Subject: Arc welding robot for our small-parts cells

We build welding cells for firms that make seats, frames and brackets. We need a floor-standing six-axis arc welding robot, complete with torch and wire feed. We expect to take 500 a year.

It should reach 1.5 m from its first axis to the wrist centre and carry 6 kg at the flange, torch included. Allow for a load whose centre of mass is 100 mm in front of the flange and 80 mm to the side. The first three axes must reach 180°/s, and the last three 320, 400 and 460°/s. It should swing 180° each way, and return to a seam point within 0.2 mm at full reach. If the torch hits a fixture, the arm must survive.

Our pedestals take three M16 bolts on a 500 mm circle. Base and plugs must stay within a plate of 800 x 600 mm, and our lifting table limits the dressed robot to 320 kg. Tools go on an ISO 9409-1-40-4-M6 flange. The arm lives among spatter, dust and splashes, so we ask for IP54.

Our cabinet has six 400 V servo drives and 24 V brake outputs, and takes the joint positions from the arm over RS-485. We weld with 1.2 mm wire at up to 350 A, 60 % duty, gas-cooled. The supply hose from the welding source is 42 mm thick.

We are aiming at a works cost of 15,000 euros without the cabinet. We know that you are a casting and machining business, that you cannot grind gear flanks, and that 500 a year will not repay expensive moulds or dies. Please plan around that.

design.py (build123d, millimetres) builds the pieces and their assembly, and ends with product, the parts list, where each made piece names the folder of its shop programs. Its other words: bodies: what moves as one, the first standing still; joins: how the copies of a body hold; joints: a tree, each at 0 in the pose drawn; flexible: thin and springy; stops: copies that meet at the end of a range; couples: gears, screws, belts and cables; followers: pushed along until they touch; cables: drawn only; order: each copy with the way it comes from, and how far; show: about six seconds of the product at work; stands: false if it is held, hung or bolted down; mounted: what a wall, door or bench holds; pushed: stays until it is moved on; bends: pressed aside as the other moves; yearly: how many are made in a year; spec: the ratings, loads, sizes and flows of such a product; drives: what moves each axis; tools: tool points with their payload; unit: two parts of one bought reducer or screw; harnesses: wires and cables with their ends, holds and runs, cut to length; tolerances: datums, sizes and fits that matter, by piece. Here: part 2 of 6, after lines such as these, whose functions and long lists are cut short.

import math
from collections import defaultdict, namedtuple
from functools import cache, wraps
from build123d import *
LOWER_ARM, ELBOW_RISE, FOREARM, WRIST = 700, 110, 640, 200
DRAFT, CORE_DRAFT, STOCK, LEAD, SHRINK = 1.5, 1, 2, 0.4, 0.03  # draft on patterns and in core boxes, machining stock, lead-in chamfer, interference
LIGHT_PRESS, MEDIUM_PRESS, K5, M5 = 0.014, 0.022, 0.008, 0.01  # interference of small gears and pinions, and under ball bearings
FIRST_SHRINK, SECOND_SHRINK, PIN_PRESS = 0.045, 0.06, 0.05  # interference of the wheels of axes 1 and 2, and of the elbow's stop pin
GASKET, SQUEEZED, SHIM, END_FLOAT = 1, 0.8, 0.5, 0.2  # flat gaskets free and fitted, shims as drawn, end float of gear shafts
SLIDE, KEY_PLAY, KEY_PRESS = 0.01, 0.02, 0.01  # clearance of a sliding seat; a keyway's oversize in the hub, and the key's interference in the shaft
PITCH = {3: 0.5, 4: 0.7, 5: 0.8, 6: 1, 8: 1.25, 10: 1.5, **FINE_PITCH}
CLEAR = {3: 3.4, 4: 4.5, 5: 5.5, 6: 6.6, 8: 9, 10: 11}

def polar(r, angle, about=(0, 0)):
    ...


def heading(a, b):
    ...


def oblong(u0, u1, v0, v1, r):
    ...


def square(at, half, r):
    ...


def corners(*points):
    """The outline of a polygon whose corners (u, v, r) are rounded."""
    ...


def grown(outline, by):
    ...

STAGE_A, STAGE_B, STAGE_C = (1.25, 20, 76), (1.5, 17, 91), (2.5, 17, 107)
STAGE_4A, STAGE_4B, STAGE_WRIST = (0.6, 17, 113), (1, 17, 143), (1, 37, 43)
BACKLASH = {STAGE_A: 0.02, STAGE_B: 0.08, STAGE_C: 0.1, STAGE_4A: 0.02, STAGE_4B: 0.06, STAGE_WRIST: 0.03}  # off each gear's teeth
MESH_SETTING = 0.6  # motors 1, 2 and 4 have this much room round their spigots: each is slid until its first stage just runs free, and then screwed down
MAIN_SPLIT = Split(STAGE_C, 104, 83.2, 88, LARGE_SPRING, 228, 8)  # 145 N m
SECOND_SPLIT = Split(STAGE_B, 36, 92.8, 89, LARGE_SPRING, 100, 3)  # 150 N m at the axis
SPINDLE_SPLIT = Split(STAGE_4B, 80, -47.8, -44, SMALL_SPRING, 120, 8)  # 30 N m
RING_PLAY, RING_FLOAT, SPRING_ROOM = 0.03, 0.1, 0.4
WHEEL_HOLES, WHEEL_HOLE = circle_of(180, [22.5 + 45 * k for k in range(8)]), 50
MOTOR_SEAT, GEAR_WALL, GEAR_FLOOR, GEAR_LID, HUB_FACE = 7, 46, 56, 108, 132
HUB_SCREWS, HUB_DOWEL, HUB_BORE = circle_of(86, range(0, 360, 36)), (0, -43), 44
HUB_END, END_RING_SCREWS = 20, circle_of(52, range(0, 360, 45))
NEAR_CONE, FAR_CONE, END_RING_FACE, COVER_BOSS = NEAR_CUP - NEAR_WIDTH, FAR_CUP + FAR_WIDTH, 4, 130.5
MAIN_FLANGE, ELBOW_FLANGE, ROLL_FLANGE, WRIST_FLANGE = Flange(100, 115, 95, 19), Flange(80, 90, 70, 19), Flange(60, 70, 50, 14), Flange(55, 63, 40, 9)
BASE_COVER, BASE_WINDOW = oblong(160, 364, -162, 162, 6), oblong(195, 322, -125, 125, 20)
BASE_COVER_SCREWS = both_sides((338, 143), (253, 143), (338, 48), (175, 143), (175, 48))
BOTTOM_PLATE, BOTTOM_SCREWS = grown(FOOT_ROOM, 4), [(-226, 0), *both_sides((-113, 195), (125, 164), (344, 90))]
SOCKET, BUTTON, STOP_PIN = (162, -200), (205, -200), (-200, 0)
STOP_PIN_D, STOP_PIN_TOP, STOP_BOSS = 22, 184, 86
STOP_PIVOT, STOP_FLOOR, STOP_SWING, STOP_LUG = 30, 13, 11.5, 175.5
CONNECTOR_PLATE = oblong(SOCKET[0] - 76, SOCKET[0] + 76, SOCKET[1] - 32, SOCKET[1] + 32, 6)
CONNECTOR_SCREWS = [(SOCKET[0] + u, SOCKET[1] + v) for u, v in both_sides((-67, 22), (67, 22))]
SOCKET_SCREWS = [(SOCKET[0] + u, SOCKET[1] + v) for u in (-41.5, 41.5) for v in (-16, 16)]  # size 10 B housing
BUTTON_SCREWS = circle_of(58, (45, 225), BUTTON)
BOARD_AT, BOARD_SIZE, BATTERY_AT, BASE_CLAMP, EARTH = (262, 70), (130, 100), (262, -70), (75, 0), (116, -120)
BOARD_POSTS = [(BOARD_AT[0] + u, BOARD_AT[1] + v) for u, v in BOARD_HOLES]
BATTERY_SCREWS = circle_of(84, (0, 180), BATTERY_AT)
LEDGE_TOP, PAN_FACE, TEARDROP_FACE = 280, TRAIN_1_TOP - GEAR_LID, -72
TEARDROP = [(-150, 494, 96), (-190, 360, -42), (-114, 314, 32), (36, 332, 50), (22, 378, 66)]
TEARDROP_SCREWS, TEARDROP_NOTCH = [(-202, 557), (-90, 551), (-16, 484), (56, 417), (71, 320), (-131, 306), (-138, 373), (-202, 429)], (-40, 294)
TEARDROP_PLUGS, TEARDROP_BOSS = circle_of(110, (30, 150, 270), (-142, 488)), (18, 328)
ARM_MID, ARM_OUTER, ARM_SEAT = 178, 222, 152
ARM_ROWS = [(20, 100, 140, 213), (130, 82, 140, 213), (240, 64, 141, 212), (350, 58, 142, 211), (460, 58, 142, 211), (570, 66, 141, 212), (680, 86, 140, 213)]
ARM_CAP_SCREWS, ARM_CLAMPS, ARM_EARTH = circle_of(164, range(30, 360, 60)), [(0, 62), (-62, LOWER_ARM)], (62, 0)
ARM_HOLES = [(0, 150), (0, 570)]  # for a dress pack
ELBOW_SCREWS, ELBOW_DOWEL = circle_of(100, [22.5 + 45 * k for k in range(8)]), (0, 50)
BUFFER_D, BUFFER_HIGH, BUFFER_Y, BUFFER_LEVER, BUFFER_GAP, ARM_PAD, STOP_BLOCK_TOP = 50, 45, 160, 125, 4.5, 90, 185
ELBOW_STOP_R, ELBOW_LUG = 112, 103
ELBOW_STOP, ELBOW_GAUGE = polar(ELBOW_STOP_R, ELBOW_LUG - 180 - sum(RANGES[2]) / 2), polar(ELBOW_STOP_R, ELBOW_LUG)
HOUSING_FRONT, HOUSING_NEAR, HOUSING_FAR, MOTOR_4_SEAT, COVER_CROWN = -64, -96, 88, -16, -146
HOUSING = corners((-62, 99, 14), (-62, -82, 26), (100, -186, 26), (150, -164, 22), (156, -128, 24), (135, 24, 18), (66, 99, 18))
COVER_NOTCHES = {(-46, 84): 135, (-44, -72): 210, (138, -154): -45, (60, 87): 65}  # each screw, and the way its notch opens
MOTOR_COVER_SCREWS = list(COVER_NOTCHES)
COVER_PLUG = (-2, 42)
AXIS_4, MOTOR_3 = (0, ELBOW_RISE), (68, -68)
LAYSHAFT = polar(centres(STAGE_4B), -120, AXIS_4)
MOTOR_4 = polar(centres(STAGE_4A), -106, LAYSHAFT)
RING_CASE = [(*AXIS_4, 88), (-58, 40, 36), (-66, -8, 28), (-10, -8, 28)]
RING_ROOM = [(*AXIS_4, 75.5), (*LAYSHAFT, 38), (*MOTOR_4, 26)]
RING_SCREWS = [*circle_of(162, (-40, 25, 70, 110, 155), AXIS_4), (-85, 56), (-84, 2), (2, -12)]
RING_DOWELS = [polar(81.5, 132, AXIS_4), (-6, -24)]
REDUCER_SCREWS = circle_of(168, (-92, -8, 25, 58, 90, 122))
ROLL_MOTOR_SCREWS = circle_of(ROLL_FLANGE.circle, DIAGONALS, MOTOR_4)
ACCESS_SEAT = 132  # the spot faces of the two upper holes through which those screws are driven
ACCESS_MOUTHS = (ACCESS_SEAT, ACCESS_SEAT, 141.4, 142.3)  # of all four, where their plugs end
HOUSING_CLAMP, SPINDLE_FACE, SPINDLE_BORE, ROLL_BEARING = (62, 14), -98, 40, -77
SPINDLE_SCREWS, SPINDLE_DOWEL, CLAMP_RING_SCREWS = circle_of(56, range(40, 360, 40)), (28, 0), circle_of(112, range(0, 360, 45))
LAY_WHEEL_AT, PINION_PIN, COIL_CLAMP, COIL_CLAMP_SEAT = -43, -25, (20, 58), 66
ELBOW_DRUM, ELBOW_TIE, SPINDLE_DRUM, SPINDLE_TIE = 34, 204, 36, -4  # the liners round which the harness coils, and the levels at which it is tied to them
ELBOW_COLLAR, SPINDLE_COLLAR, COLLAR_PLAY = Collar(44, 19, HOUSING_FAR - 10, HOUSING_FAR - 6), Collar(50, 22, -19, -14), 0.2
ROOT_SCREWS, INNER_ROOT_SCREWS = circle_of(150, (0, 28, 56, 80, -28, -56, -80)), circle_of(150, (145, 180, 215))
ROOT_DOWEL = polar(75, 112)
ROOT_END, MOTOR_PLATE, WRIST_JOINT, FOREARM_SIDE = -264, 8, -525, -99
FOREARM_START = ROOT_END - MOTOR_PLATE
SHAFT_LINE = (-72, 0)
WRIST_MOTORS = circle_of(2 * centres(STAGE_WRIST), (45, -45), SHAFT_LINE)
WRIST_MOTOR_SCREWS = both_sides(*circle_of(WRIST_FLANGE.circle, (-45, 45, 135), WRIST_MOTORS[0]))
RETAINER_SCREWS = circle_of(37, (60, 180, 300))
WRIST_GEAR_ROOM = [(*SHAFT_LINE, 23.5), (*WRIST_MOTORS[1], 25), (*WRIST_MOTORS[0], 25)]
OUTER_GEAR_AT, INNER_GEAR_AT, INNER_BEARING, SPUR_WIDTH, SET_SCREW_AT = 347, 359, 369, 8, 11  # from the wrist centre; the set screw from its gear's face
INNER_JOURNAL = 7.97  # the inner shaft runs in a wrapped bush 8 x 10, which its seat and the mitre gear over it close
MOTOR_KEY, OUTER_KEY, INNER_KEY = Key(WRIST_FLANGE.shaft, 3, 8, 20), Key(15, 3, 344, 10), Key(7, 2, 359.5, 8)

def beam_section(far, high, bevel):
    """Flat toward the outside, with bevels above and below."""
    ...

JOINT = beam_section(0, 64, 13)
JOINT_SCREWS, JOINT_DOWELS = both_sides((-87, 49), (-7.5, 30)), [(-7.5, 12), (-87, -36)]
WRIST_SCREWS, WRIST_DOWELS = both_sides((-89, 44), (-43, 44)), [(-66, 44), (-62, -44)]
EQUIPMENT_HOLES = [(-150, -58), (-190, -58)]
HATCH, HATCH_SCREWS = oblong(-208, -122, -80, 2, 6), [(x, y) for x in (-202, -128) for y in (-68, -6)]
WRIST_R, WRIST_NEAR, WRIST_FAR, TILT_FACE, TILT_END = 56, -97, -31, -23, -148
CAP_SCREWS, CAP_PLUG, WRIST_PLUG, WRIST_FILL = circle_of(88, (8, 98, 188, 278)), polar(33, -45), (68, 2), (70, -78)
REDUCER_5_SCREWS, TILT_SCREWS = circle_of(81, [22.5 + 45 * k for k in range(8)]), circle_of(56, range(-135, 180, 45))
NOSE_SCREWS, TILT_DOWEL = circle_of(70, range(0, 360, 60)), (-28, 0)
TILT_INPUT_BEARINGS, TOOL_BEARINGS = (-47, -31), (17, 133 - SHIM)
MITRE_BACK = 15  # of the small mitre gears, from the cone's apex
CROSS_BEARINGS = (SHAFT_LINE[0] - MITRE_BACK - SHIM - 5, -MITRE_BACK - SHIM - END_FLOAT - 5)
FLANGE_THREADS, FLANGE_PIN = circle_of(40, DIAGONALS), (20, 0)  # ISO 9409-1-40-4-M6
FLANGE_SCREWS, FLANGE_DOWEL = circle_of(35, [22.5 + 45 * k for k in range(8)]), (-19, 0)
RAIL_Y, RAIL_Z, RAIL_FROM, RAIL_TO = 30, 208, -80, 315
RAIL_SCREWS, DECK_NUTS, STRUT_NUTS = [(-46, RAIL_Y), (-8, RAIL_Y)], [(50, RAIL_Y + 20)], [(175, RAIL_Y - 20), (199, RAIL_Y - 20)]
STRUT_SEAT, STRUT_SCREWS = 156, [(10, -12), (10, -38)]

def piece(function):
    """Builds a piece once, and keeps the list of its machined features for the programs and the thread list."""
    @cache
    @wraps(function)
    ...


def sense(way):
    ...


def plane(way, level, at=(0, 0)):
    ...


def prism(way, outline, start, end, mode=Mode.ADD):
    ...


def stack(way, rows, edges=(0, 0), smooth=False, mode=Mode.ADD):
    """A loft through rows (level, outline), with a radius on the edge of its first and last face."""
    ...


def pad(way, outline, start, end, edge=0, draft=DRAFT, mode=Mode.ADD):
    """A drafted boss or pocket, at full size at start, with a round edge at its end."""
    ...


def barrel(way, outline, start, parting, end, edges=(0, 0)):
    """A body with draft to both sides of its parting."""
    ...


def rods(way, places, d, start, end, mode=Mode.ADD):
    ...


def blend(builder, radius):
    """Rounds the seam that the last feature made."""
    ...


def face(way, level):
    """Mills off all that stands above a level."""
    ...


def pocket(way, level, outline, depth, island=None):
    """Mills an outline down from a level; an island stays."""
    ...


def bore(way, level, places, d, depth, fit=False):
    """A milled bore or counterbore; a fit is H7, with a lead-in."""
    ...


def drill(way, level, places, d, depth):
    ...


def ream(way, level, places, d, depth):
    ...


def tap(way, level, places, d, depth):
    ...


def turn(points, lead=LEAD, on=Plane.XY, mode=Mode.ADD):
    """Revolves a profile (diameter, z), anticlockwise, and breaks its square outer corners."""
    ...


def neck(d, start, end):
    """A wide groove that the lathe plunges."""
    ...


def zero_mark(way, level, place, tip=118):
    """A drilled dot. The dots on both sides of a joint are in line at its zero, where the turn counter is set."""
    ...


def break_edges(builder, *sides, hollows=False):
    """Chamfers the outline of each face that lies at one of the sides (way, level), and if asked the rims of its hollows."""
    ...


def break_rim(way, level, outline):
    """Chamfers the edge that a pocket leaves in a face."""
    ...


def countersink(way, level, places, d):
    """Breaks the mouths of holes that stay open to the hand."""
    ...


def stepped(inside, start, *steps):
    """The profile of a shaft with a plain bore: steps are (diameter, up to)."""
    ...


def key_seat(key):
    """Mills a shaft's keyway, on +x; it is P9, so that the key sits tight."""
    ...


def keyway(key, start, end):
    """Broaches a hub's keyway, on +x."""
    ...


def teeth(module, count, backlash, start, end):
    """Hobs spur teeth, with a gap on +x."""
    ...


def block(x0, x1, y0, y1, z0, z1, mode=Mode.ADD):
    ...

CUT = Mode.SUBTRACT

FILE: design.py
@cache
def teardrop_cover_skin():
    with BuildPart() as p:
        pad("Y", TEARDROP, TEARDROP_FACE + STOCK, TEARDROP_FACE - 13, 7)
        pad("Y", [(*TEARDROP_BOSS, 31)], TEARDROP_FACE - 11, TEARDROP_FACE - 28, 5, 5)
        blend(p, 3)
        for place in TEARDROP_PLUGS:
            pad("Y", [(*place, 15)], TEARDROP_FACE - 11, TEARDROP_FACE - 18, 2, 10)
            blend(p, 3)
    return p.part


@cache
def teardrop_cover_rooms():
    with BuildPart() as p:
        barrel("Y", grown(TEARDROP, -20), TEARDROP_FACE - 6, TEARDROP_FACE + STOCK, TEARDROP_FACE + 20, (3, 0))
        pad("Y", [(*TEARDROP_BOSS, 21)], TEARDROP_FACE, TEARDROP_FACE - 19, 3, 5)
    return [p.part]


@piece
def make_teardrop_cover():
    with BuildPart() as p:
        add(teardrop_cover_skin())
        add(teardrop_cover_rooms(), mode=CUT)
        face("+Y", TEARDROP_FACE)
        drill("+Y", TEARDROP_FACE, [*TEARDROP_SCREWS, TEARDROP_NOTCH], CLEAR[8], 14)
        bore("-Y", TEARDROP_FACE - 14, TEARDROP_SCREWS, 16, 3)
        pocket("-Y", TEARDROP_FACE - 14, oblong(TEARDROP_NOTCH[0] - 10, TEARDROP_NOTCH[0] + 10, TEARDROP_NOTCH[1] - 20, TEARDROP_NOTCH[1] + 8, 4.2), 5)
        bore("-Y", TEARDROP_FACE - 19, TEARDROP_PLUGS, 20, 3)
        tap("-Y", TEARDROP_FACE - 16, TEARDROP_PLUGS, 12, 14)
        bore("-Y", TEARDROP_FACE - 29, [TEARDROP_BOSS], 13, 3)
        tap("-Y", TEARDROP_FACE - 26, [TEARDROP_BOSS], 6, 9)
        break_edges(p, ("+Y", TEARDROP_FACE))
        for place in TEARDROP_SCREWS:
            break_rim("-Y", TEARDROP_FACE - 13, [(*place, 8)])
        break_rim("-Y", TEARDROP_FACE - 28, [(*TEARDROP_BOSS, 6.5)])
    return p.part


# ---- Lower arm ----
def arm_section(half, near, far, wall=0):
    r = 20 - wall
    return [(half - 22, near + 20, r), (half - 30, ARM_MID, r + 10), (half - 22, far - 20, r), (22 - half, far - 20, r), (30 - half, ARM_MID, r + 10), (22 - half, near + 20, r)]


@cache
def lower_arm_skin():
    with BuildPart() as p:
        stack("Z", [(z, arm_section(*row)) for z, *row in ARM_ROWS], smooth=True)
        for z, r in ((0, 108), (LOWER_ARM, 95)):
            barrel("Y", [(0, z, r)], HUB_FACE - STOCK, ARM_MID, ARM_OUTER + STOCK, (5, 6))
            blend(p, 4)
        barrel("Y", [(*polar(r, ELBOW_LUG, (0, LOWER_ARM)), 16) for r in (86, ELBOW_STOP_R)], HUB_FACE + 1, ARM_MID, 190, (0, 4))
        pad("Y", [(*polar(ELBOW_STOP_R, ELBOW_LUG, (0, LOWER_ARM)), 12)], HUB_FACE + 2, 112, 2)  # stop lug of axis 3
        for x in (-ARM_PAD, ARM_PAD - 28):  # pads for the buffers of axis 2
            barrel("Y", oblong(x, x + 28, BUFFER_LEVER - 30, BUFFER_LEVER + 30, 6), 135, ARM_MID, 196, (2, 2))
    return p.part


@cache
def lower_arm_rooms():
    with BuildPart() as p:
        stack("Z", [(z, arm_section(*row, 6)) for z, *row in ARM_ROWS], smooth=True)  # wall
        for z in (0, LOWER_ARM):
            rods("Y", [(0, z)], 172, 120, ARM_SEAT + STOCK, CUT)
            rods("Y", [(0, z)], 182, 206, 230, CUT)
            barrel("Y", [(0, z, 73)], ARM_SEAT + STOCK, ARM_MID, ARM_OUTER + 30)
    return [p.part]


@piece
def make_lower_arm():
    with BuildPart() as p:
        add(lower_arm_skin())
        add(lower_arm_rooms(), mode=CUT)
        ends = [(0, 0), (0, LOWER_ARM)]
        face("+Y", ARM_OUTER)
        bore("+Y", ARM_OUTER, ends, 150, ARM_OUTER - ARM_SEAT)
        tap("+Y", ARM_OUTER, [(u, v + z) for _, z in ends for u, v in ARM_CAP_SCREWS], 5, 10)
        tap("+Y", ARM_SEAT, ARM_CLAMPS, 6, 11)
        tap("+Y", ARM_SEAT, [ARM_EARTH], 5, 12)
        bore("-Y", HUB_FACE - 3, ends[:1], 220, 3)
        bore("-Y", HUB_FACE - 3, ends[1:], 190, 3)
        bore("-Y", HUB_FACE, ends, 60, 23, True)
        drill("+Y", ARM_OUTER, ARM_HOLES, 8 - PITCH[8], 88)
        tap("+Y", ARM_OUTER, ARM_HOLES, 8, 20)
        tap("-Y", 139, ARM_HOLES, 8, 12)
        drill("-Y", HUB_FACE, HUB_SCREWS, CLEAR[10], 21)
        drill("-Y", HUB_FACE, [(u, v + LOWER_ARM) for u, v in ELBOW_SCREWS], CLEAR[8], 21)
        ream("-Y", HUB_FACE, [HUB_DOWEL, (ELBOW_DOWEL[0], ELBOW_DOWEL[1] + LOWER_ARM)], 8, 10)
        drill("-Y", 112, [polar(ELBOW_STOP_R, ELBOW_LUG, (0, LOWER_ARM))], 8, 79)  # at the zero of axis 3 a gauge pin goes through here into the arm housing
        zero_mark("-X", -107, (139, 0))
    return p.part


# ---- Arm housing ----
def housing_wall(inset, start, end):
    """Rows of the motor box, which has draft to both sides of y = 0 and its plain outline at the cover."""
    return [(y, grown(HOUSING, (-HOUSING_NEAR - abs(y)) * math.tan(math.radians(CORE_DRAFT)) - inset)) for y in (start, 0, end)]


def draft_back(level):
    """Gives a face that looks toward +x draft to both sides of y = 0."""
    for side in (-1, 1):
        split(bisect_by=Plane((level, 0, 0), z_dir=(*polar(1, side * CORE_DRAFT), 0)), keep=Keep.BOTTOM)


def collar_recess(way, level, collar, end_float=0):
    """Takes a liner's collar, with the flat toward -x."""
    ears = [(5 - collar.flat - COLLAR_PLAY, v, 5) for v in (12, -12)]
    pocket(way, level, [(0, 0, collar.d / 2 + 0.5), *ears], level - collar.start + end_float)


@cache
def arm_housing_skin():
    with BuildPart() as dome:
        stack("X", [(-30, [(*AXIS_4, 79)]), (37, [(*AXIS_4, 72)])], (0, 22))
        draft_back(36.8)
    with BuildPart() as p:
        stack("X", [(HOUSING_FRONT - STOCK, RING_CASE), (MOTOR_4_SEAT + 1, RING_CASE)], (0, 6))
        draft_back(MOTOR_4_SEAT + 0.8)
        add(dome.part)
        blend(p, 3)
        stack("Y", housing_wall(0, HOUSING_NEAR - STOCK, HOUSING_FAR + STOCK), (0, 5))
        pad("X", oblong(-92, 84, -68, 84, 8), -58, HOUSING_FRONT - STOCK)  # faced with the gear case
        prism("Z", corners((118, 46, 6), (190, 46, 6), (190, 120, 6), (116.5, 120, 6)), -190, 110, CUT)
        pad("Y", [(*ELBOW_STOP, 24)], 40, HOUSING_FAR + STOCK)
        barrel("Y", oblong(-60, 8, 150, RAIL_Z + STOCK + 1, 4), -4, 0, RAIL_Y + 26, (3, 3))
        split(bisect_by=plane("+Z", RAIL_Z + STOCK), keep=Keep.BOTTOM)
        pad("X", corners((-8, -61, 8), (26, -60, 8), (26, 4, 8), (-8, 5, 8)), 125, STRUT_SEAT)
        pad("Y", oblong(112, ACCESS_SEAT + 3, 16, 39, 4), 0, -87, 2, CORE_DRAFT)  # a flat boss for the upper access holes
    return p.part


@cache
def arm_housing_rooms():
    """Motor room and the oil room of axis 4."""
    with BuildPart() as dry:
        stack("Y", housing_wall(6, HOUSING_NEAR - 20, 74), (0, 4))
        prism("Z", oblong(111, 190, 39, 120, 12), -180, 100, CUT)
        prism("X", grown(RING_CASE, 1), -80, -46, CUT)
        for wall in (grown(RING_ROOM, 7), square(MOTOR_4, 35, 9)):
            prism("X", wall, -80, MOTOR_4_SEAT + STOCK, CUT)
        stack("X", [(MOTOR_4_SEAT + STOCK, [(*AXIS_4, 70)]), (30, [(*AXIS_4, 65)])], (0, 16))
        rods("Y", MOTOR_COVER_SCREWS, 26, -130, -66, CUT)
        pad("Y", [(*HOUSING_CLAMP, 12)], 80, 40, mode=CUT)
        pad("Y", [(*COIL_CLAMP, 12)], 80, COIL_CLAMP_SEAT - STOCK, mode=CUT)
        pad("Y", [(*ELBOW_STOP, 23)], 80, 41, mode=CUT)
        block(132, 150, 0, 22, -50, 0, CUT)
        barrel("X", grown(RING_ROOM, -STOCK), HOUSING_FRONT - 22, HOUSING_FRONT - STOCK, -36)
        rods("X", [AXIS_4], 87, -40, 0)
    return [dry.part]


@piece
def make_arm_housing():
    with BuildPart() as p:
        add(arm_housing_skin())
        add(arm_housing_rooms(), mode=CUT)
        face("+Y", HOUSING_FAR)
        bore("+Y", HOUSING_FAR, [(0, 0)], 50, 7, True)
        bore("+Y", HOUSING_FAR - 7, [(0, 0)], 37, 9)
        collar_recess("+Y", HOUSING_FAR - 7, ELBOW_COLLAR, COLLAR_PLAY)
        pocket("+Y", HOUSING_FAR, square(MOTOR_3, 42, 10), 16)
        tap("+Y", HOUSING_FAR, REDUCER_SCREWS, 8, 13)
        bore("+Y", HOUSING_FAR, [ELBOW_STOP], 28, 40, True)
        bore("+Y", HOUSING_FAR, [ELBOW_GAUGE], 8, 10)
        face("-Y", HOUSING_NEAR)
        pocket("-Y", HOUSING_NEAR, oblong(MOTOR_4_SEAT, 12, MOTOR_4[1] - 56, MOTOR_4[1] + 44, 11), 82)
        tap("-Y", HOUSING_NEAR, MOTOR_COVER_SCREWS, 6, 14)
        bore("-Y", 39, [HOUSING_CLAMP], 26, 3)
        tap("-Y", 42, [HOUSING_CLAMP], 6, 11)
        bore("-Y", COIL_CLAMP_SEAT - 3, [COIL_CLAMP], 26, 3)
        tap("-Y", COIL_CLAMP_SEAT, [COIL_CLAMP], 6, 11)
        face("-X", HOUSING_FRONT)
        pocket("-X", HOUSING_FRONT, RING_ROOM, 30)
        bore("-X", -34, [AXIS_4], 92, 22, True)
        bore("-X", -34, [LAYSHAFT], 22, 8, True)
        bore("-X", -26, [LAYSHAFT], 18, 1)
        bore("-X", -34, [MOTOR_4], ROLL_FLANGE.spigot + MESH_SETTING, 19)
        # The roll motor's screws go in on their key through the rear wall
        bore("+X", ACCESS_SEAT + 6, ROLL_MOTOR_SCREWS[:2], 14, 6)
        drill("+X", ACCESS_SEAT, ROLL_MOTOR_SCREWS[:2], 10, 18)
        drill("+X", 144, ROLL_MOTOR_SCREWS[2:], 10, 18)
        for place in ROLL_MOTOR_SCREWS[:2]:
            break_rim("+X", ACCESS_SEAT + 1.7, [(*place, 7)])
        for level, place in zip(ACCESS_MOUTHS, ROLL_MOTOR_SCREWS):
            countersink("+X", level, [place], 10)
        tap("+X", MOTOR_4_SEAT, ROLL_MOTOR_SCREWS, 5, 12)
        tap("-X", HOUSING_FRONT, RING_SCREWS, 5, 13)
        ream("-X", HOUSING_FRONT, RING_DOWELS, 5, 8)
        face("+Z", RAIL_Z)
        tap("+Z", RAIL_Z, RAIL_SCREWS, 8, 18)
        tap("+X", STRUT_SEAT, STRUT_SCREWS, 8, 14)
        break_edges(p, ("-X", HOUSING_FRONT), ("-Y", HOUSING_NEAR), ("+Y", HOUSING_FAR), ("+Z", RAIL_Z))
    return p.part


CROWN = corners((-26, 92, 14), (-18, -94, 20), (98, -177, 26), (146, -160, 22), (153, -126, 24), (133, 21, 18), (66, 92, 18))
BULGE = corners((-26, -50, 12), (98, -172, 22), (143, -157, 18), (149, -126, 20), (139, -56, 14))


def cover_shell(wall, start):
    stack("Y", [(y, grown(outline, -wall)) for y, outline in ((start, HOUSING), (-110, grown(HOUSING, -0.8)), (COVER_CROWN + wall, CROWN))], (0, 8 - wall))
    pad("Y", grown(BULGE, -wall), COVER_CROWN + 10, COVER_CROWN - 13 + wall, 6 - 0.8 * wall, 12)


@cache
def motor_cover_skin():
    with BuildPart() as p:
        cover_shell(0, HOUSING_NEAR + STOCK)
        blend(p, 4)
        pad("Y", [(*COVER_PLUG, 19)], COVER_CROWN + 2, COVER_CROWN - 6, 3, 25)
        blend(p, 3)
        for place, way in COVER_NOTCHES.items():
            pad("Y", [(*place, 10.5), (*polar(26, way, place), 16)], COVER_CROWN - 14, -113, 2, mode=CUT)
    return p.part


@cache
def motor_cover_rooms():
    with BuildPart() as p:
        cover_shell(5.5, HOUSING_NEAR + STOCK)
        pad("Y", grown(HOUSING, -5.5), HOUSING_NEAR + STOCK, HOUSING_NEAR + 20)
        for place, way in COVER_NOTCHES.items():
            pad("Y", [(*place, 16.5), (*polar(30, way, place), 25.5)], HOUSING_NEAR + 21, COVER_CROWN - 14, mode=CUT)
    return [p.part]


@piece
def make_motor_cover():
    with BuildPart() as p:
        add(motor_cover_skin())
        add(motor_cover_rooms(), mode=CUT)
        face("+Y", HOUSING_NEAR)
        bore("-Y", -115, MOTOR_COVER_SCREWS, 13, 4)
        drill("-Y", -111, MOTOR_COVER_SCREWS, CLEAR[6], 16)
        bore("-Y", COVER_CROWN - 7, [COVER_PLUG], 20, 4)
        tap("-Y", COVER_CROWN - 3, [COVER_PLUG], 12, 12)
    return p.part


@cache
def front_cover_skin():
    with BuildPart() as p:
        pad("X", RING_CASE, HOUSING_FRONT + STOCK, -86, 5)
    return p.part


@piece
def make_front_cover():
    with BuildPart() as p:
        add(front_cover_skin())
        face("+X", HOUSING_FRONT)
        bore("+X", HOUSING_FRONT, [AXIS_4], 100, HOUSING_FRONT - ROLL_BEARING, True)
        bore("+X", HOUSING_FRONT, [AXIS_4], 126, 0.1)  # so that the clamp ring nips the bearing
        bore("+X", ROLL_BEARING, [AXIS_4], 92, 9.5, True)
        bore("+X", HOUSING_FRONT, [LAYSHAFT], 28, 9 + END_FLOAT, True)
        bore("+X", -73 - END_FLOAT, [LAYSHAFT], 23, 1)
        tap("+X", HOUSING_FRONT, [(u, v + ELBOW_RISE) for u, v in CLAMP_RING_SCREWS], 5, 14)
        ream("+X", HOUSING_FRONT, RING_DOWELS, 5, 15.5)
        bore("-X", -87, RING_SCREWS + RING_DOWELS, 10, 8)
        drill("-X", -79, RING_SCREWS, CLEAR[5], 16)
        zero_mark("+Y", 87.6, (-78, ELBOW_RISE))
    return p.part


# ---- Forearm ----
ROOT_ROWS = [(-100, 44, 64, 13), (-150, 26, 64, 15), (-210, 9, 64, 15)]  # level, far face, half height, bevel
BEAM_ROWS = [(-330, -12, 61, 20), (-400, -24, 57, 22), (-470, -31, 54.5, 15), (WRIST_JOINT - STOCK, -32, 54, 10)]


@cache
def forearm_root_skin():
    with BuildPart() as p:
        stack("X", [*((x, beam_section(*row)) for x, *row in ROOT_ROWS), (ROOT_END - STOCK, JOINT)], smooth=True)
        pad("X", [(0, 0, 90), (-80, 44, 22), (-80, -44, 22)], -86, -116, 4)
        pad("Y", oblong(-240, -112, -6, 34, 7), -96, -102, 1.5, 20)
        pad("Y", oblong(-210, -160, -32, -10, 8), -96, -102, 1.5, 20)
        pad("Z", grown(HATCH, 1.5), -60, -67, 0, 8)
    return p.part


def motor_room(far, near=-93):
    return corners((far, -58, 6), (far, 58, 6), (-75, 58, 6), (-77, 28, 6), (near, 22, 6), (near, -22, 6), (-77, -28, 6), (-75, -58, 6))


@cache
def forearm_root_rooms():
    """The near wall thickens toward the flange, behind its recess."""
    with BuildPart() as p:
        stack("X", [(ROOT_END - 22, motor_room(-14.5)), (-240, motor_room(-14.5)), (-200, motor_room(3)), (-150, motor_room(18)), (-110, motor_room(32, -87))])
        turn(stepped(0, -112, (47, SPINDLE_FACE + STOCK), (159, -86)), 0, plane("+X", 0))
        pad("X", [(0, 0, 79.5)], -86, -66)
        pad("Z", oblong(-197, -133, -68, -9, 13), -50, -90, 0, 6)
    return [p.part]


@piece
def make_forearm_root():
    with BuildPart() as p:
        add(forearm_root_skin())
        add(forearm_root_rooms(), mode=CUT)
        face("+X", -88)
        bore("+X", -88, [(0, 0)], 164, 10, True)
        bore("+X", SPINDLE_FACE, [(0, 0)], 52, 12.5)
        drill("+X", SPINDLE_FACE, ROOT_SCREWS + INNER_ROOT_SCREWS, CLEAR[8], 19)
        drill("+X", SPINDLE_FACE, [ROOT_DOWEL], 5.1, 9)
        face("-X", ROOT_END)
        tap("-X", ROOT_END, JOINT_SCREWS, 6, 16)
        ream("-X", ROOT_END, JOINT_DOWELS, 5, 8)
        bore("-X", -117, ROOT_SCREWS, 14, 3)
        bore("-X", -111, INNER_ROOT_SCREWS, 14, 3)
        pocket("-Y", -104, oblong(-111, -92, -42, -14, 4.2), 12)
        drill("-Y", -92, [(-102, -28)], 6, 5)
        pocket("-Z", -68, grown(HATCH, 3), 3)
        tap("-Z", -65, HATCH_SCREWS, 4, 11)
        tap("+Z", 64, EQUIPMENT_HOLES, 8, 9)
        zero_mark("+Y", 89.8, (-93, 0))
    return p.part


@cache
def forearm_skin():
    with BuildPart() as p:
        stack("X", [(FOREARM_START + STOCK, JOINT), *((x, beam_section(*row)) for x, *row in BEAM_ROWS)], smooth=True)
        pad("Y", oblong(-520, -278, -10, 28, 6), -96, -101.5, 1.5, 20)
        pad("Y", oblong(-396, -384, -31, 31, 4), -96, -100.2, 1, 20)
    return p.part


@cache
def forearm_rooms():
    with BuildPart() as p:
        rows = [(-312, oblong(-91, -24, -36, 36, 14)), (-345, oblong(-92, -23, -52, 52, 24)), (-435, oblong(-92, -35, -48, 48, 24)), (-455, oblong(-92, -38, -31, 31, 14))]
        stack("X", [*rows, (WRIST_JOINT - 18, rows[-1][1])])
        rods("X", [SHAFT_LINE], 20, -314, -290)
        pad("X", grown(WRIST_GEAR_ROOM, -STOCK), -294, FOREARM_START + 20)
    return [p.part]


def dowel_holes(way, level, places):
    """The second dowel locates; the first has room for the scatter of their distance."""
    drill(way, level, places[:1], 5.1, 9)
    ream(way, level, places[1:], 5, 9)

@piece
def make_forearm():
    with BuildPart() as p:
        add(forearm_skin())
        add(forearm_rooms(), mode=CUT)
        face("+X", FOREARM_START)
        pocket("+X", FOREARM_START, WRIST_GEAR_ROOM, 25)
        bore("+X", -297, [SHAFT_LINE], 28, 7, True)
        bore("+X", -304, [SHAFT_LINE], 24, 10)
        tap("+X", -297, [(SHAFT_LINE[0] + u, v) for u, v in RETAINER_SCREWS], 3, 7)
        drill("+X", FOREARM_START, JOINT_SCREWS, CLEAR[6], 11)
        dowel_holes("+X", FOREARM_START, JOINT_DOWELS)
        face("-X", WRIST_JOINT)
        drill("-X", WRIST_JOINT, WRIST_SCREWS, CLEAR[6], 24)
        dowel_holes("-X", WRIST_JOINT, WRIST_DOWELS)
        # Pockets for the screws at both ends
        for way in ("+Z", "-Z"):
            for y0, y1 in ((-106, -79), (-53, -24)):
                pocket(way, 57 * sense(way), oblong(-502, -456, y0, y1, 4.2), 20)
            pocket(way, 66 * sense(way), oblong(-324, -282, -106, -77, 4.2), 23.5)
            pocket("+Y", 2, oblong(-345, -282, 30 * sense(way) - 10, 30 * sense(way) + 10, 4.2), 15.5)
    return p.part


# ---- Wrist ----
@cache
def wrist_housing_skin():
    rows = [(WRIST_NEAR - STOCK, WRIST_R - 0.7, 8.3), (SHAFT_LINE[0], WRIST_R, 9), (WRIST_FAR + STOCK, WRIST_R - 5, 7.8)]  # level, radius in front and at the flange
    with BuildPart() as p:
        stack("Y", [(y, [(0, 0, r), (108.3, -46, corner), (108.3, 46, corner)]) for y, r, corner in rows], (5, 5))
        pad("Y", [(*WRIST_PLUG, 11)], -97, -102, 1.5, 10)
    return p.part


@cache
def wrist_housing_rooms():
    with BuildPart() as p:
        barrel("Y", [(0, 0, 28)], -120, SHAFT_LINE[0], -40)
        pad("Y", [(0, 0, 43)], -45, -10)
        stack("X", [(x, oblong(-89, -41, -high, high, 12)) for x, high in ((56, 40), (96, 36))], (6, 6))
        rods("X", [SHAFT_LINE], 20, 0, 140)
    return [p.part]


@piece
def make_wrist_housing():
    back = FOREARM + WRIST_JOINT
    with BuildPart() as p:
        add(wrist_housing_skin())
        add(wrist_housing_rooms(), mode=CUT)
        face("+Y", WRIST_FAR)
        bore("+Y", WRIST_FAR, [(0, 0)], 90, 16, True)
        bore("+Y", -47, [(0, 0)], 60, 52.5, True)
        tap("+Y", -47, REDUCER_5_SCREWS, 4, 10.5)
        bore("-Y", -100, [(0, 0)], 106, 3)
        tap("-Y", WRIST_NEAR, CAP_SCREWS, 4, 7.5)
        bore("-Y", -103, [WRIST_PLUG], 13, 3)
        tap("-Y", -100, [WRIST_PLUG], 6, 17)
        face("+X", back)
        bore("+X", back, [SHAFT_LINE], 35, back - 20, True)  # the two shafts go in with their mitre gears on
        tap("+X", back, WRIST_SCREWS, 6, 14)
        ream("+X", back, WRIST_DOWELS, 5, 8)
        bore("+Z", 57, [WRIST_FILL], 14, 7)
        tap("+Z", 50, [WRIST_FILL], 6, 14)
        zero_mark("-Z", -52, (0, -38))
    return p.part


@cache
def tilt_housing_skin():
    neck = [(-60, 20, -36, 30), (-80, 19, -35, 28), (-100, 20, -32, 28), (-114, 25, -26, 31), (-128, 36, -12, 35)]  # level, inner radius, outer centre and radius
    with BuildPart() as p:
        rows = [(x, [(0, 0, a), (y, 0, b)]) for x, a, y, b in neck]
        stack("X", rows, smooth=True)
        pad("X", rows[-1][1], rows[-1][0], -131, 0, 65)
        stack("Y", [(TILT_FACE - STOCK, [(0, 0, 37), (-66, 0, 25)]), (-8, [(0, 0, 36), (-66, 0, 24)]), (18, [(0, 0, 24), (-66, 0, 12)])], (0, 8))
        turn([(0, 118), (52, 118), (78, 123), (86, 130), (86, -TILT_END + STOCK), (0, -TILT_END + STOCK)], 0, plane("-X", 0))
    return p.part


@cache
def tilt_housing_rooms():
    with BuildPart() as p:
        rods("X", [(0, 0)], 24, -140, -19)
        pad("X", [(0, 0, 12.5)], -130, -175)
        rods("X", [(0, 0)], 19, -40, 0)
        rods("Y", [(0, 0)], 25, -50, 10)
        stack("X", [(x, [(-4, 0, 11), (-32, 0, 18)]) for x in (-116, -84)], (6, 6))
    return [p.part]


@piece
def make_tilt_housing():
    with BuildPart() as p:
        add(tilt_housing_skin())
        add(tilt_housing_rooms(), mode=CUT)
        face("-X", TILT_END)
        bore("-X", TILT_END, [(0, 0)], 48, 7, True)
        bore("-X", TILT_END + 7, [(0, 0)], 28, 124 + SHIM, True)
        bore("-X", SHIM - TOOL_BEARINGS[0], [(0, 0)], 23, 8.5)
        tap("-X", TILT_END, [(v, u) for u, v in NOSE_SCREWS], 4, 10)
        pocket("-Y", -70, corners((55, -55, 12), (55, 55, 12), (-94, 55, 12), (-65, 0, 12), (-94, -55, 12)), 47)
        bore("-Y", TILT_FACE, [(0, 0)], 30, 36, True)
        drill("-Y", TILT_FACE, TILT_SCREWS, CLEAR[4], 14)
        ream("-Y", TILT_FACE, [TILT_DOWEL], 5, 6)
        zero_mark("-Z", -36.6, (0, -18))
        for place in TILT_SCREWS:
            pocket("+Y", 19, [(*place, 4.2), (*polar(14, heading((0, 0), place), place), 7)], 30)
    return p.part


# ---- Gears and shafts of axes 1 and 2 ----
def tips(module, count, _):
    return module * (count + 2)


def pinion(stage):
    return stage[0], stage[1], BACKLASH[stage]


def wheel(stage):
    return stage[0], stage[2], BACKLASH[stage]


def spring_places(pair, ahead, outward=0, start=0):
    """A place in each of a split wheel's pockets, measured from the spring's seat."""
    middle = (pair.spring.free + pair.spring.pin) / 2
    return [polar(ahead - middle, start + a + 90, polar(pair.circle / 2 + outward, start + a)) for a in range(0, 360, 360 // pair.count)]


def ring_side(pair):
    return "+Z" if pair.back > pair.face else "-Z"


def half_play(stage):
    """The angle through which a wheel turns from the middle of its play to a flank."""
    return math.degrees(BACKLASH[stage] / (stage[0] * stage[2] / 2))


def ring_pins(pair):
    """They hold the springs at their fitted length when the ring has taken up the play."""
    return spring_places(pair, pair.spring.fitted + pair.spring.pin / 2, start=-2 * half_play(pair.stage))


def ring_back(pair):
    return pair.back - RING_FLOAT * sense(ring_side(pair))


def spring_pockets(pair):
    """Each takes a free spring and one of the ring's pins; a cross slot gives the spring a flat seat."""
    spring = pair.spring
    wide = spring.outer + SPRING_ROOM
    for r, *ends in ((wide / 2, (wide / 2 + 0.5, 0), (spring.free + spring.pin + 0.5 - wide / 2, 0)), (2.2, (2.2, -wide / 2), (2.2, wide / 2))):
        for a, b in zip(*(spring_places(pair, *end) for end in ends)):
            pocket(ring_side(pair), pair.face, [(*a, r), (*b, r)], wide)


def split_ring(pair):
    """The toothed ring of a split wheel, with a hole for each spring's pin."""
    start, end = sorted((pair.face, ring_back(pair)))
    turn(stepped(pair.seat, start, (tips(*wheel(pair.stage)), end)), 0)
    drill("+Z", end, ring_pins(pair), pair.spring.pin, end - start + 1)
    teeth(*wheel(pair.stage), start, end)


@piece
def make_hub():
    """Its shoulder keeps the main ring on its seat. On axis 2 its end takes the end ring."""
    with BuildPart() as p:
        turn(stepped(HUB_BORE, HUB_END, (60 + K5, 55), (64 + SHRINK, MAIN_SPLIT.back), (110 + M5, HUB_FACE), (59.99, HUB_FACE + 6)), 0.8)
        drill("+Z", HUB_FACE, HUB_SCREWS, CLEAR[10], 45)
        drill("+Z", HUB_FACE, [(HUB_DOWEL[0], -HUB_DOWEL[1])], 8.1, 11)
        tap("-Z", HUB_END, END_RING_SCREWS, 4, 11)
    return p.part


@piece
def make_hub_end_ring():
    """Draws the cones of axis 2 toward each other until it meets the shim on the hub's end. It is centred in the near cone, and a seal runs on it."""
    with BuildPart() as p:
        turn(stepped(HUB_BORE + 0.5, END_RING_FACE, (80, NEAR_CONE - 1), (71, NEAR_CONE), (59.98, HUB_END - SHIM)))
        drill("+Z", HUB_END - SHIM, END_RING_SCREWS, CLEAR[4], 16)
    return p.part


@piece
def make_hub_collar():
    """Backs the far cone against the lower arm; a seal runs on it."""
    with BuildPart() as p:
        turn(stepped(110 - SHRINK, FAR_CONE, (130, HUB_FACE)))
    return p.part


@piece
def make_main_wheel():
    with BuildPart() as p:
        turn(stepped(64, 55, (71, 58), (tips(*wheel(STAGE_C)), MAIN_SPLIT.face), (MAIN_SPLIT.seat - RING_PLAY - SHRINK, MAIN_SPLIT.back)))
        bore("-Z", 58, WHEEL_HOLES, WHEEL_HOLE, 26)
        spring_pockets(MAIN_SPLIT)
        tap("+Z", MAIN_SPLIT.back, HUB_SCREWS, 10, 20)
        teeth(*wheel(STAGE_C), 58, MAIN_SPLIT.face)
    return p.part


@piece
def make_main_ring():
    with BuildPart() as p:
        split_ring(MAIN_SPLIT)
        rods("Z", WHEEL_HOLES, WHEEL_HOLE, MAIN_SPLIT.face, MAIN_SPLIT.back, CUT)
    return p.part


@piece
def make_second_shaft():
    """The end of its pinion keeps the second ring on its seat."""
    with BuildPart() as p:
        turn(stepped(0, 40, (25 + M5, 55), (31, 57), (tips(*pinion(STAGE_C)), SECOND_SPLIT.back), (28 + SECOND_SHRINK, 109), (25 + M5, 124)))
        teeth(*pinion(STAGE_C), 57, SECOND_SPLIT.back)
    return p.part


@piece
def make_second_wheel():
    with BuildPart() as p:
        turn(stepped(28, SECOND_SPLIT.back, (SECOND_SPLIT.seat - RING_PLAY - SECOND_SHRINK, SECOND_SPLIT.face), (tips(*wheel(STAGE_B)), 107)))
        spring_pockets(SECOND_SPLIT)
        teeth(*wheel(STAGE_B), SECOND_SPLIT.face, 107)
    return p.part


@piece
def make_second_ring():
    with BuildPart() as p:
        split_ring(SECOND_SPLIT)
    return p.part


@piece
def make_first_shaft():
    with BuildPart() as p:
        turn(stepped(0, 44, (15 + K5, 55), (18 + FIRST_SHRINK, 76), (21, 88), (tips(*pinion(STAGE_B)), 107.5), (19, 109), (15 + K5, 120)))
        teeth(*pinion(STAGE_B), 88, 107.5)
    return p.part


@piece
def make_first_wheel():
    with BuildPart() as p:
        turn(stepped(18, 58, (32, 62), (tips(*wheel(STAGE_A)), 76)))
        teeth(*wheel(STAGE_A), 62, 76)
    return p.part


@piece
def make_motor_pinion():
    seat = MAIN_FLANGE.shaft - SHRINK
    with BuildPart() as p:
        turn([(seat, 14), *stepped(0, 14, (tips(*pinion(STAGE_A)), 78))[1:], (0, 39), (seat, 39)])
        neck(21.5, 44, 60)  # the hob runs out here
        teeth(*pinion(STAGE_A), 60, 78)
    return p.part


@piece
def make_hub_liner():
    """Keeps the harness off the metal of the hollow hub."""
    with BuildPart() as p:
        turn(stepped(38, END_RING_FACE - 6, (HUB_BORE + 0.1, HUB_FACE + 6)), 0.6)
    return p.part


def drum_slot(d, start, end, *tie_holes):
    """The harness leaves a liner through this slot, is tied to its far side, and coils round it."""
    pocket("+X", d / 2, [(0, start + 9, 9), (0, end + 9, 9)], 9)
    drill("-X", -d / 2, [(0, z) for z in tie_holes], 5, 8)


def collar_flat(collar):
    pocket("+X", collar.d / 2, oblong(-20, 20, collar.start - 5, collar.end + 5, 5), collar.d / 2 - collar.flat)


@piece
def make_elbow_liner():
    """Turns with the arm housing, and reaches through the reducer into the lower arm. The reducer's spigot shuts its collar in."""
    with BuildPart() as p:
        turn(stepped(29, 72, (36.1, ELBOW_COLLAR.start), (ELBOW_COLLAR.d, ELBOW_COLLAR.end), (36.1, 99), (ELBOW_DRUM, ELBOW_TIE + 5)), 0.6)
        collar_flat(ELBOW_COLLAR)
        drum_slot(ELBOW_DRUM, 160, ELBOW_TIE + 5, ELBOW_TIE - 7)
    return p.part


@piece
def make_spindle_liner():
    """Turns with the forearm, and reaches back into the arm housing's dome."""
    with BuildPart() as p:
        turn(stepped(30, -68, (SPINDLE_BORE + 0.1, SPINDLE_COLLAR.start), (SPINDLE_COLLAR.d, SPINDLE_COLLAR.end), (43, -12), (SPINDLE_DRUM, 27)), 0.6)
        collar_flat(SPINDLE_COLLAR)
        drum_slot(SPINDLE_DRUM, -11, 27, SPINDLE_TIE - 5, SPINDLE_TIE + 5)
    return p.part


# ---- Axis 4: z runs along the arm housing's x ----
@piece
def make_spindle():
    """It and the spindle wheel clamp the inner ring of the crossed roller bearing between them."""
    with BuildPart() as p:
        turn(stepped(SPINDLE_BORE, SPINDLE_FACE, (163.85, -87), (80, ROLL_BEARING), (69.99, ROLL_BEARING + 6.5)))
        tap("-Z", SPINDLE_FACE, ROOT_SCREWS + INNER_ROOT_SCREWS, 8, 14)
        ream("-Z", SPINDLE_FACE, [ROOT_DOWEL], 5, 8)
        bore("-Z", SPINDLE_FACE, SPINDLE_SCREWS, 11, 7)
        drill("-Z", SPINDLE_FACE + 7, SPINDLE_SCREWS, CLEAR[6], 21)
        drill("-Z", SPINDLE_FACE, [SPINDLE_DOWEL], 5.1, 28)
    return p.part


@piece
def make_spindle_wheel():
    front = ROLL_BEARING + 7
    with BuildPart() as p:
        turn(stepped(SPINDLE_BORE, front, (70 + K5, HOUSING_FRONT), (79, -62), (tips(*wheel(STAGE_4B)), SPINDLE_SPLIT.face), (SPINDLE_SPLIT.seat - RING_PLAY, -14)))
        neck(77.4, SPINDLE_SPLIT.back, SPINDLE_SPLIT.back + 2.1)  # for a snap ring WR 80
        pocket("-Z", -62, [(0, 0, 64)], 5.5, [(0, 0, 40)])  # room for the clamp ring
        spring_pockets(SPINDLE_SPLIT)
        collar_recess("+Z", SPINDLE_COLLAR.end, SPINDLE_COLLAR)
        tap("-Z", front, SPINDLE_SCREWS, 6, 16)
        ream("-Z", front, [SPINDLE_DOWEL], 5, 8)
        teeth(*wheel(STAGE_4B), -62, SPINDLE_SPLIT.face)
    return p.part


@piece
def make_spindle_ring():
    with BuildPart() as p:
        split_ring(SPINDLE_SPLIT)
    return p.part


@piece
def make_layshaft():
    with BuildPart() as p:
        turn(stepped(0, -73, (12 + K5, -65), (14.4, -63), (tips(*pinion(STAGE_4B)), LAY_WHEEL_AT), (12 + SHRINK, -33), (8 + K5, -26)))
        teeth(*pinion(STAGE_4B), -63, LAY_WHEEL_AT)
    return p.part


@piece
def make_lay_wheel():
    with BuildPart() as p:
        turn(stepped(12, LAY_WHEEL_AT, (tips(*wheel(STAGE_4A)), LAY_WHEEL_AT + 8)), 0.3)
        teeth(*wheel(STAGE_4A), LAY_WHEEL_AT, LAY_WHEEL_AT + 8)
    return p.part


@piece
def make_roll_pinion():
    """Its shank slides into the motor's shaft with retaining compound, and a spring pin goes through both."""
    with BuildPart() as p:
        turn(stepped(0, LAY_WHEEL_AT - 1, (tips(*pinion(STAGE_4A)), LAY_WHEEL_AT + 9), (7.97, -14)), 0.3)
        drill("+X", 4, [(0, PINION_PIN)], 3, 9)
        teeth(*pinion(STAGE_4A), LAY_WHEEL_AT - 1, LAY_WHEEL_AT + 9)
    return p.part


# ---- Wrist drive: z runs from the wrist centre toward the elbow ----
@piece
def make_outer_shaft():
    """Bearing and gear slide onto its rear end, which holds the seal that closes the gap between the two shafts."""
    clip = OUTER_GEAR_AT + SPUR_WIDTH
    with BuildPart() as p:
        outside = stepped(0, 16, (14, 23), (15 + M5, 41), (17, 336 - SHIM), (OUTER_KEY.shaft - SLIDE, clip + 3))[1:-1]
        turn([(10, 16), *outside, (12, clip + 3), (12, clip), (9, clip), (9, 24), (10, 24)], 0.3)
        neck(14.3, clip, clip + 1.1)  # DIN 471
        key_seat(OUTER_KEY)
    return p.part


@piece
def make_inner_shaft():
    with BuildPart() as p:
        turn(stepped(0, 8, (6, MITRE_BACK), (INNER_JOURNAL, INNER_GEAR_AT), (INNER_KEY.shaft - SLIDE, INNER_BEARING - SHIM), (6 - SLIDE, INNER_BEARING + 4.5)), 0.3)
        key_seat(INNER_KEY)
    return p.part


@piece
def make_cross_shaft():
    """Both its gears push it toward the wrist cap; its two bearings slide on by hand."""
    with BuildPart() as p:
        turn(stepped(0, CROSS_BEARINGS[0], (6 - SLIDE, SHAFT_LINE[0] - MITRE_BACK), (6, SHAFT_LINE[0] - 8), (8 - SLIDE, -MITRE_BACK - SHIM), (6, -8)), 0.3)
    return p.part


@piece
def make_tool_shaft():
    with BuildPart() as p:
        turn(stepped(0, 8, (6, MITRE_BACK), (8 + M5, TOOL_BEARINGS[0] + 9), (10, TOOL_BEARINGS[1]), (8 + M5, 143), (7, 164)), 0.3)
        pocket("+X", 3.5, oblong(-10, 10, 148, 174, 4.2), 1)  # the flat drives the wave generator
    return p.part


@piece
def make_bearing_retainer():
    """Takes the thrust of axis 5's mitre gear."""
    with BuildPart() as p:
        flat([(0, 0, 22)], 1, (RETAINER_SCREWS, CLEAR[3]), ([(0, 0)], 24.5))
    return p.part


@piece
def make_bearing_sleeve():
    """Lies between the outer rings of the tool shaft's bearings."""
    with BuildPart() as p:
        turn(stepped(23, TOOL_BEARINGS[0] + 9, (27, TOOL_BEARINGS[1])))
    return p.part


def wrist_spur(gear, key, start, *steps):
    """A keyed gear that slides onto its shaft by hand."""
    turn(stepped(key.shaft, start, *steps), 0.2)
    keyway(key, start, steps[-1][1])
    teeth(*gear, 0, SPUR_WIDTH)


@piece
def make_wrist_gear():
    """It passes the motor plate's bore, so that the motor comes off with it."""
    with BuildPart() as p:
        wrist_spur(pinion(STAGE_WRIST), MOTOR_KEY, 0, (tips(*pinion(STAGE_WRIST)), SPUR_WIDTH), (20, SET_SCREW_AT + 3))
        tap("+X", 10, [(0, SET_SCREW_AT)], 3, 5)
    return p.part


@piece
def make_inner_shaft_gear():
    """Shut in between the shaft's shoulder and the shim."""
    with BuildPart() as p:
        wrist_spur(wheel(STAGE_WRIST), INNER_KEY, 0, (tips(*wheel(STAGE_WRIST)), SPUR_WIDTH), (12, INNER_BEARING - SHIM - INNER_GEAR_AT - 0.1))
    return p.part


@piece
def make_outer_shaft_gear():
    """Shut in between the shaft's bearing and a circlip."""
    with BuildPart() as p:
        wrist_spur(wheel(STAGE_WRIST), OUTER_KEY, -4, (21, 0), (tips(*wheel(STAGE_WRIST)), SPUR_WIDTH))
    return p.part


@piece
def make_motor_plate():
    with BuildPart() as p:
        prism("X", JOINT, FOREARM_START, ROOT_END)
        bore("-X", FOREARM_START, WRIST_MOTORS, WRIST_FLANGE.spigot, 8.5, True)
        bore("-X", FOREARM_START, [SHAFT_LINE], 15, 6, True)
        bore("-X", FOREARM_START + 6, [SHAFT_LINE], 12, 0.5)
        drill("-X", FOREARM_START, JOINT_SCREWS, CLEAR[6], 9)
        dowel_holes("-X", FOREARM_START, JOINT_DOWELS)
        tap("-X", FOREARM_START, WRIST_MOTOR_SCREWS, 4, 9.5)
    return p.part


@piece
def make_wrist_cap():
    """z points outward from its seat."""
    with BuildPart() as p:
        seat = WRIST_NEAR - CROSS_BEARINGS[0]
        turn([(0, seat + 1), (12, seat + 1), (12, seat), (15, seat), (15, seat - 5), (22, seat - 5), (22, -4), (59.97, -4), (59.97, 0), (104, 0), (104, 4), (101, 7),
              (54, 7), (50, 9), (36, 9), (32, 12), (26, 13), (0, 13)])
        pocket("+Z", 7, [(0, 0, 38.5)], 1.5, [(0, 0, 28)])
        tap("+Z", 5.5, [CAP_PLUG], 4, 7)
        bore("+Z", 7, CAP_SCREWS, 8, 3)
        drill("+Z", 4, CAP_SCREWS, CLEAR[4], 5)
    return p.part


@piece
def make_nose():
    """Covers and clamps the reducer of axis 6; z runs from the tool flange."""
    with BuildPart() as p:
        turn([(79.05, -51.5), (86, -51.5), (86, -38), (84, -36), (84, -11), (82, -10), (58, -10), (58, -14), (52, -14), (52, -15.5), (58, -15.5), (58, -42), (79.05, -42)])
        for place in NOSE_SCREWS:
            pocket("+Z", -10, [(*place, 4.2), (*polar(10, heading((0, 0), place), place), 6.5)], 20)
            pocket("+Z", -10, [(*polar(r, heading((0, 0), place) + 30), 4.2) for r in (42, 50)], 20)
        drill("+Z", -30, NOSE_SCREWS, CLEAR[4], 13)
        zero_mark("+Z", -10, (0, 33.5), 140)
    return p.part


@piece
def make_tool_flange():
    """ISO 9409-1-40-4-M6."""
    with BuildPart() as p:
        turn([(12, -14), (49.98, -14), (49.98, 0), (25, 0), (25, -6), (12, -6)])
        tap("+Z", 0, FLANGE_THREADS, 6, 16)
        ream("+Z", 0, [FLANGE_PIN], 6, 9)
        bore("+Z", 0, FLANGE_SCREWS, 7.5, 4.5)
        drill("+Z", -4.5, FLANGE_SCREWS, CLEAR[4], 10)
        ream("-Z", -14, [FLANGE_DOWEL], 5, 8)
        zero_mark("+Y", 25, (0, -8))
    return p.part


@piece
def make_arm_cap():
    with BuildPart() as p:
        rods("Z", [(0, 0)], 176, 0, 3)
        rods("Z", ARM_CAP_SCREWS, CLEAR[5], 0, 3, CUT)
    return p.part


@piece
def make_swing_stop_pin():
    """z runs from its pivot. It holds the drive's peak torque; twice that bends it, long before the base gives, and it is then renewed."""
    with BuildPart() as p:
        turn(stepped(0, -STOP_PIN_D / 2, (STOP_PIN_D, STOP_PIN_TOP - STOP_PIVOT)), 0.8)
        drill("+X", STOP_PIN_D / 2, [(0, 0)], 10.1, STOP_PIN_D + 1)
    return p.part


@piece
def make_elbow_stop_pin():
    with BuildPart() as p:
        turn(stepped(0, -40, (28 + PIN_PRESS, 22), (20, 42)), 0.8)
    return p.part


# ---- Plates ----
def flat(outline, t, *holes):
    prism("Z", outline, 0, t)
    for places, d in holes:
        rods("Z", places, d, 0, t, CUT)


@piece
def make_shoulder_shim():
    with BuildPart() as p:  # its thickness is chosen at assembly, to preload the taper roller bearings
        flat([(0, 0, 29.8)], SHIM, (END_RING_SCREWS, CLEAR[4]), ([(0, 0)], HUB_BORE + 0.5))
    return p.part


@piece
def make_tool_shaft_shim():
    with BuildPart() as p:  # one at each end of the tool shaft's bearings; their thicknesses are chosen to set its mitre gear
        flat([(0, 0, 13.9)], SHIM, ([(0, 0)], 22.5))
    return p.part


@piece
def make_clamp_ring():
    with BuildPart() as p:  # holds the outer ring of axis 4's bearing
        flat([(0, 0, 62)], 4, (CLAMP_RING_SCREWS, CLEAR[5]), ([(0, 0)], 91))
    return p.part


@cache
def base_cover_blank():
    with BuildPart() as p:
        flat(BASE_COVER, 3, (BASE_COVER_SCREWS, CLEAR[8]))
    return p.part


@piece
def make_base_cover():
    with BuildPart() as p:
        add(base_cover_blank())
        break_edges(p, ("-Z", 0), ("+Z", 3))
    return p.part


@piece
def make_round_tag():
    with BuildPart() as p:
        flat([(0, 0, 19)], 1)
    return p.part


@piece
def make_oblong_tag():
    with BuildPart() as p:
        flat(oblong(-8, 8, -26, 26, 6), 1)
    return p.part


@piece
def make_base_cover_gasket():
    with BuildPart() as p:
        flat(grown(BASE_COVER, -3), GASKET, (BASE_COVER_SCREWS, CLEAR[8]))
        prism("Z", BASE_WINDOW, 0, GASKET, CUT)
    return p.part


@piece
def make_motor_cover_gasket():
    with BuildPart() as p:
        flat(HOUSING, GASKET)
        prism("Z", grown(HOUSING, -6), 0, GASKET, CUT)
        rods("Z", MOTOR_COVER_SCREWS, 26, 0, GASKET)
        prism("Z", HOUSING, 0, GASKET, Mode.INTERSECT)
        rods("Z", MOTOR_COVER_SCREWS, CLEAR[6], 0, GASKET, CUT)
    return p.part


@piece
def make_bottom_plate():
    with BuildPart() as p:
        flat(BOTTOM_PLATE, 4, (BOTTOM_SCREWS, CLEAR[6]))
        tap("+Z", 4, BOARD_POSTS, 3, 6)
        tap("+Z", 4, BATTERY_SCREWS, 4, 6)
        tap("+Z", 4, [BASE_CLAMP], 6, 6)
    return p.part


@piece
def make_connector_plate():
    with BuildPart() as p:
        flat(CONNECTOR_PLATE, 4, (CONNECTOR_SCREWS, CLEAR[6]))
        prism("Z", oblong(SOCKET[0] - 33, SOCKET[0] + 33, SOCKET[1] - 18, SOCKET[1] + 18, 3), 0, 4, CUT)
        tap("+Z", 4, SOCKET_SCREWS, 4, 6)
    return p.part


@piece
def make_button_plate():
    with BuildPart() as p:
        flat(oblong(BUTTON[0] - 30, BUTTON[0] + 30, BUTTON[1] - 31, BUTTON[1] + 31, 7), 3, (BUTTON_SCREWS, CLEAR[4]), ([BUTTON], 16.2))
    return p.part


@piece
def make_connector_gasket():
    with BuildPart() as p:
        flat(CONNECTOR_PLATE, 2, (CONNECTOR_SCREWS, CLEAR[6]))
        prism("Z", oblong(SOCKET[0] - 52, SOCKET[0] + 52, SOCKET[1] - 22, SOCKET[1] + 22, 5), 0, 2, CUT)
    return p.part


@piece
def make_hatch():
    with BuildPart() as p:
        flat(HATCH, 3, (HATCH_SCREWS, CLEAR[4]))
    return p.part
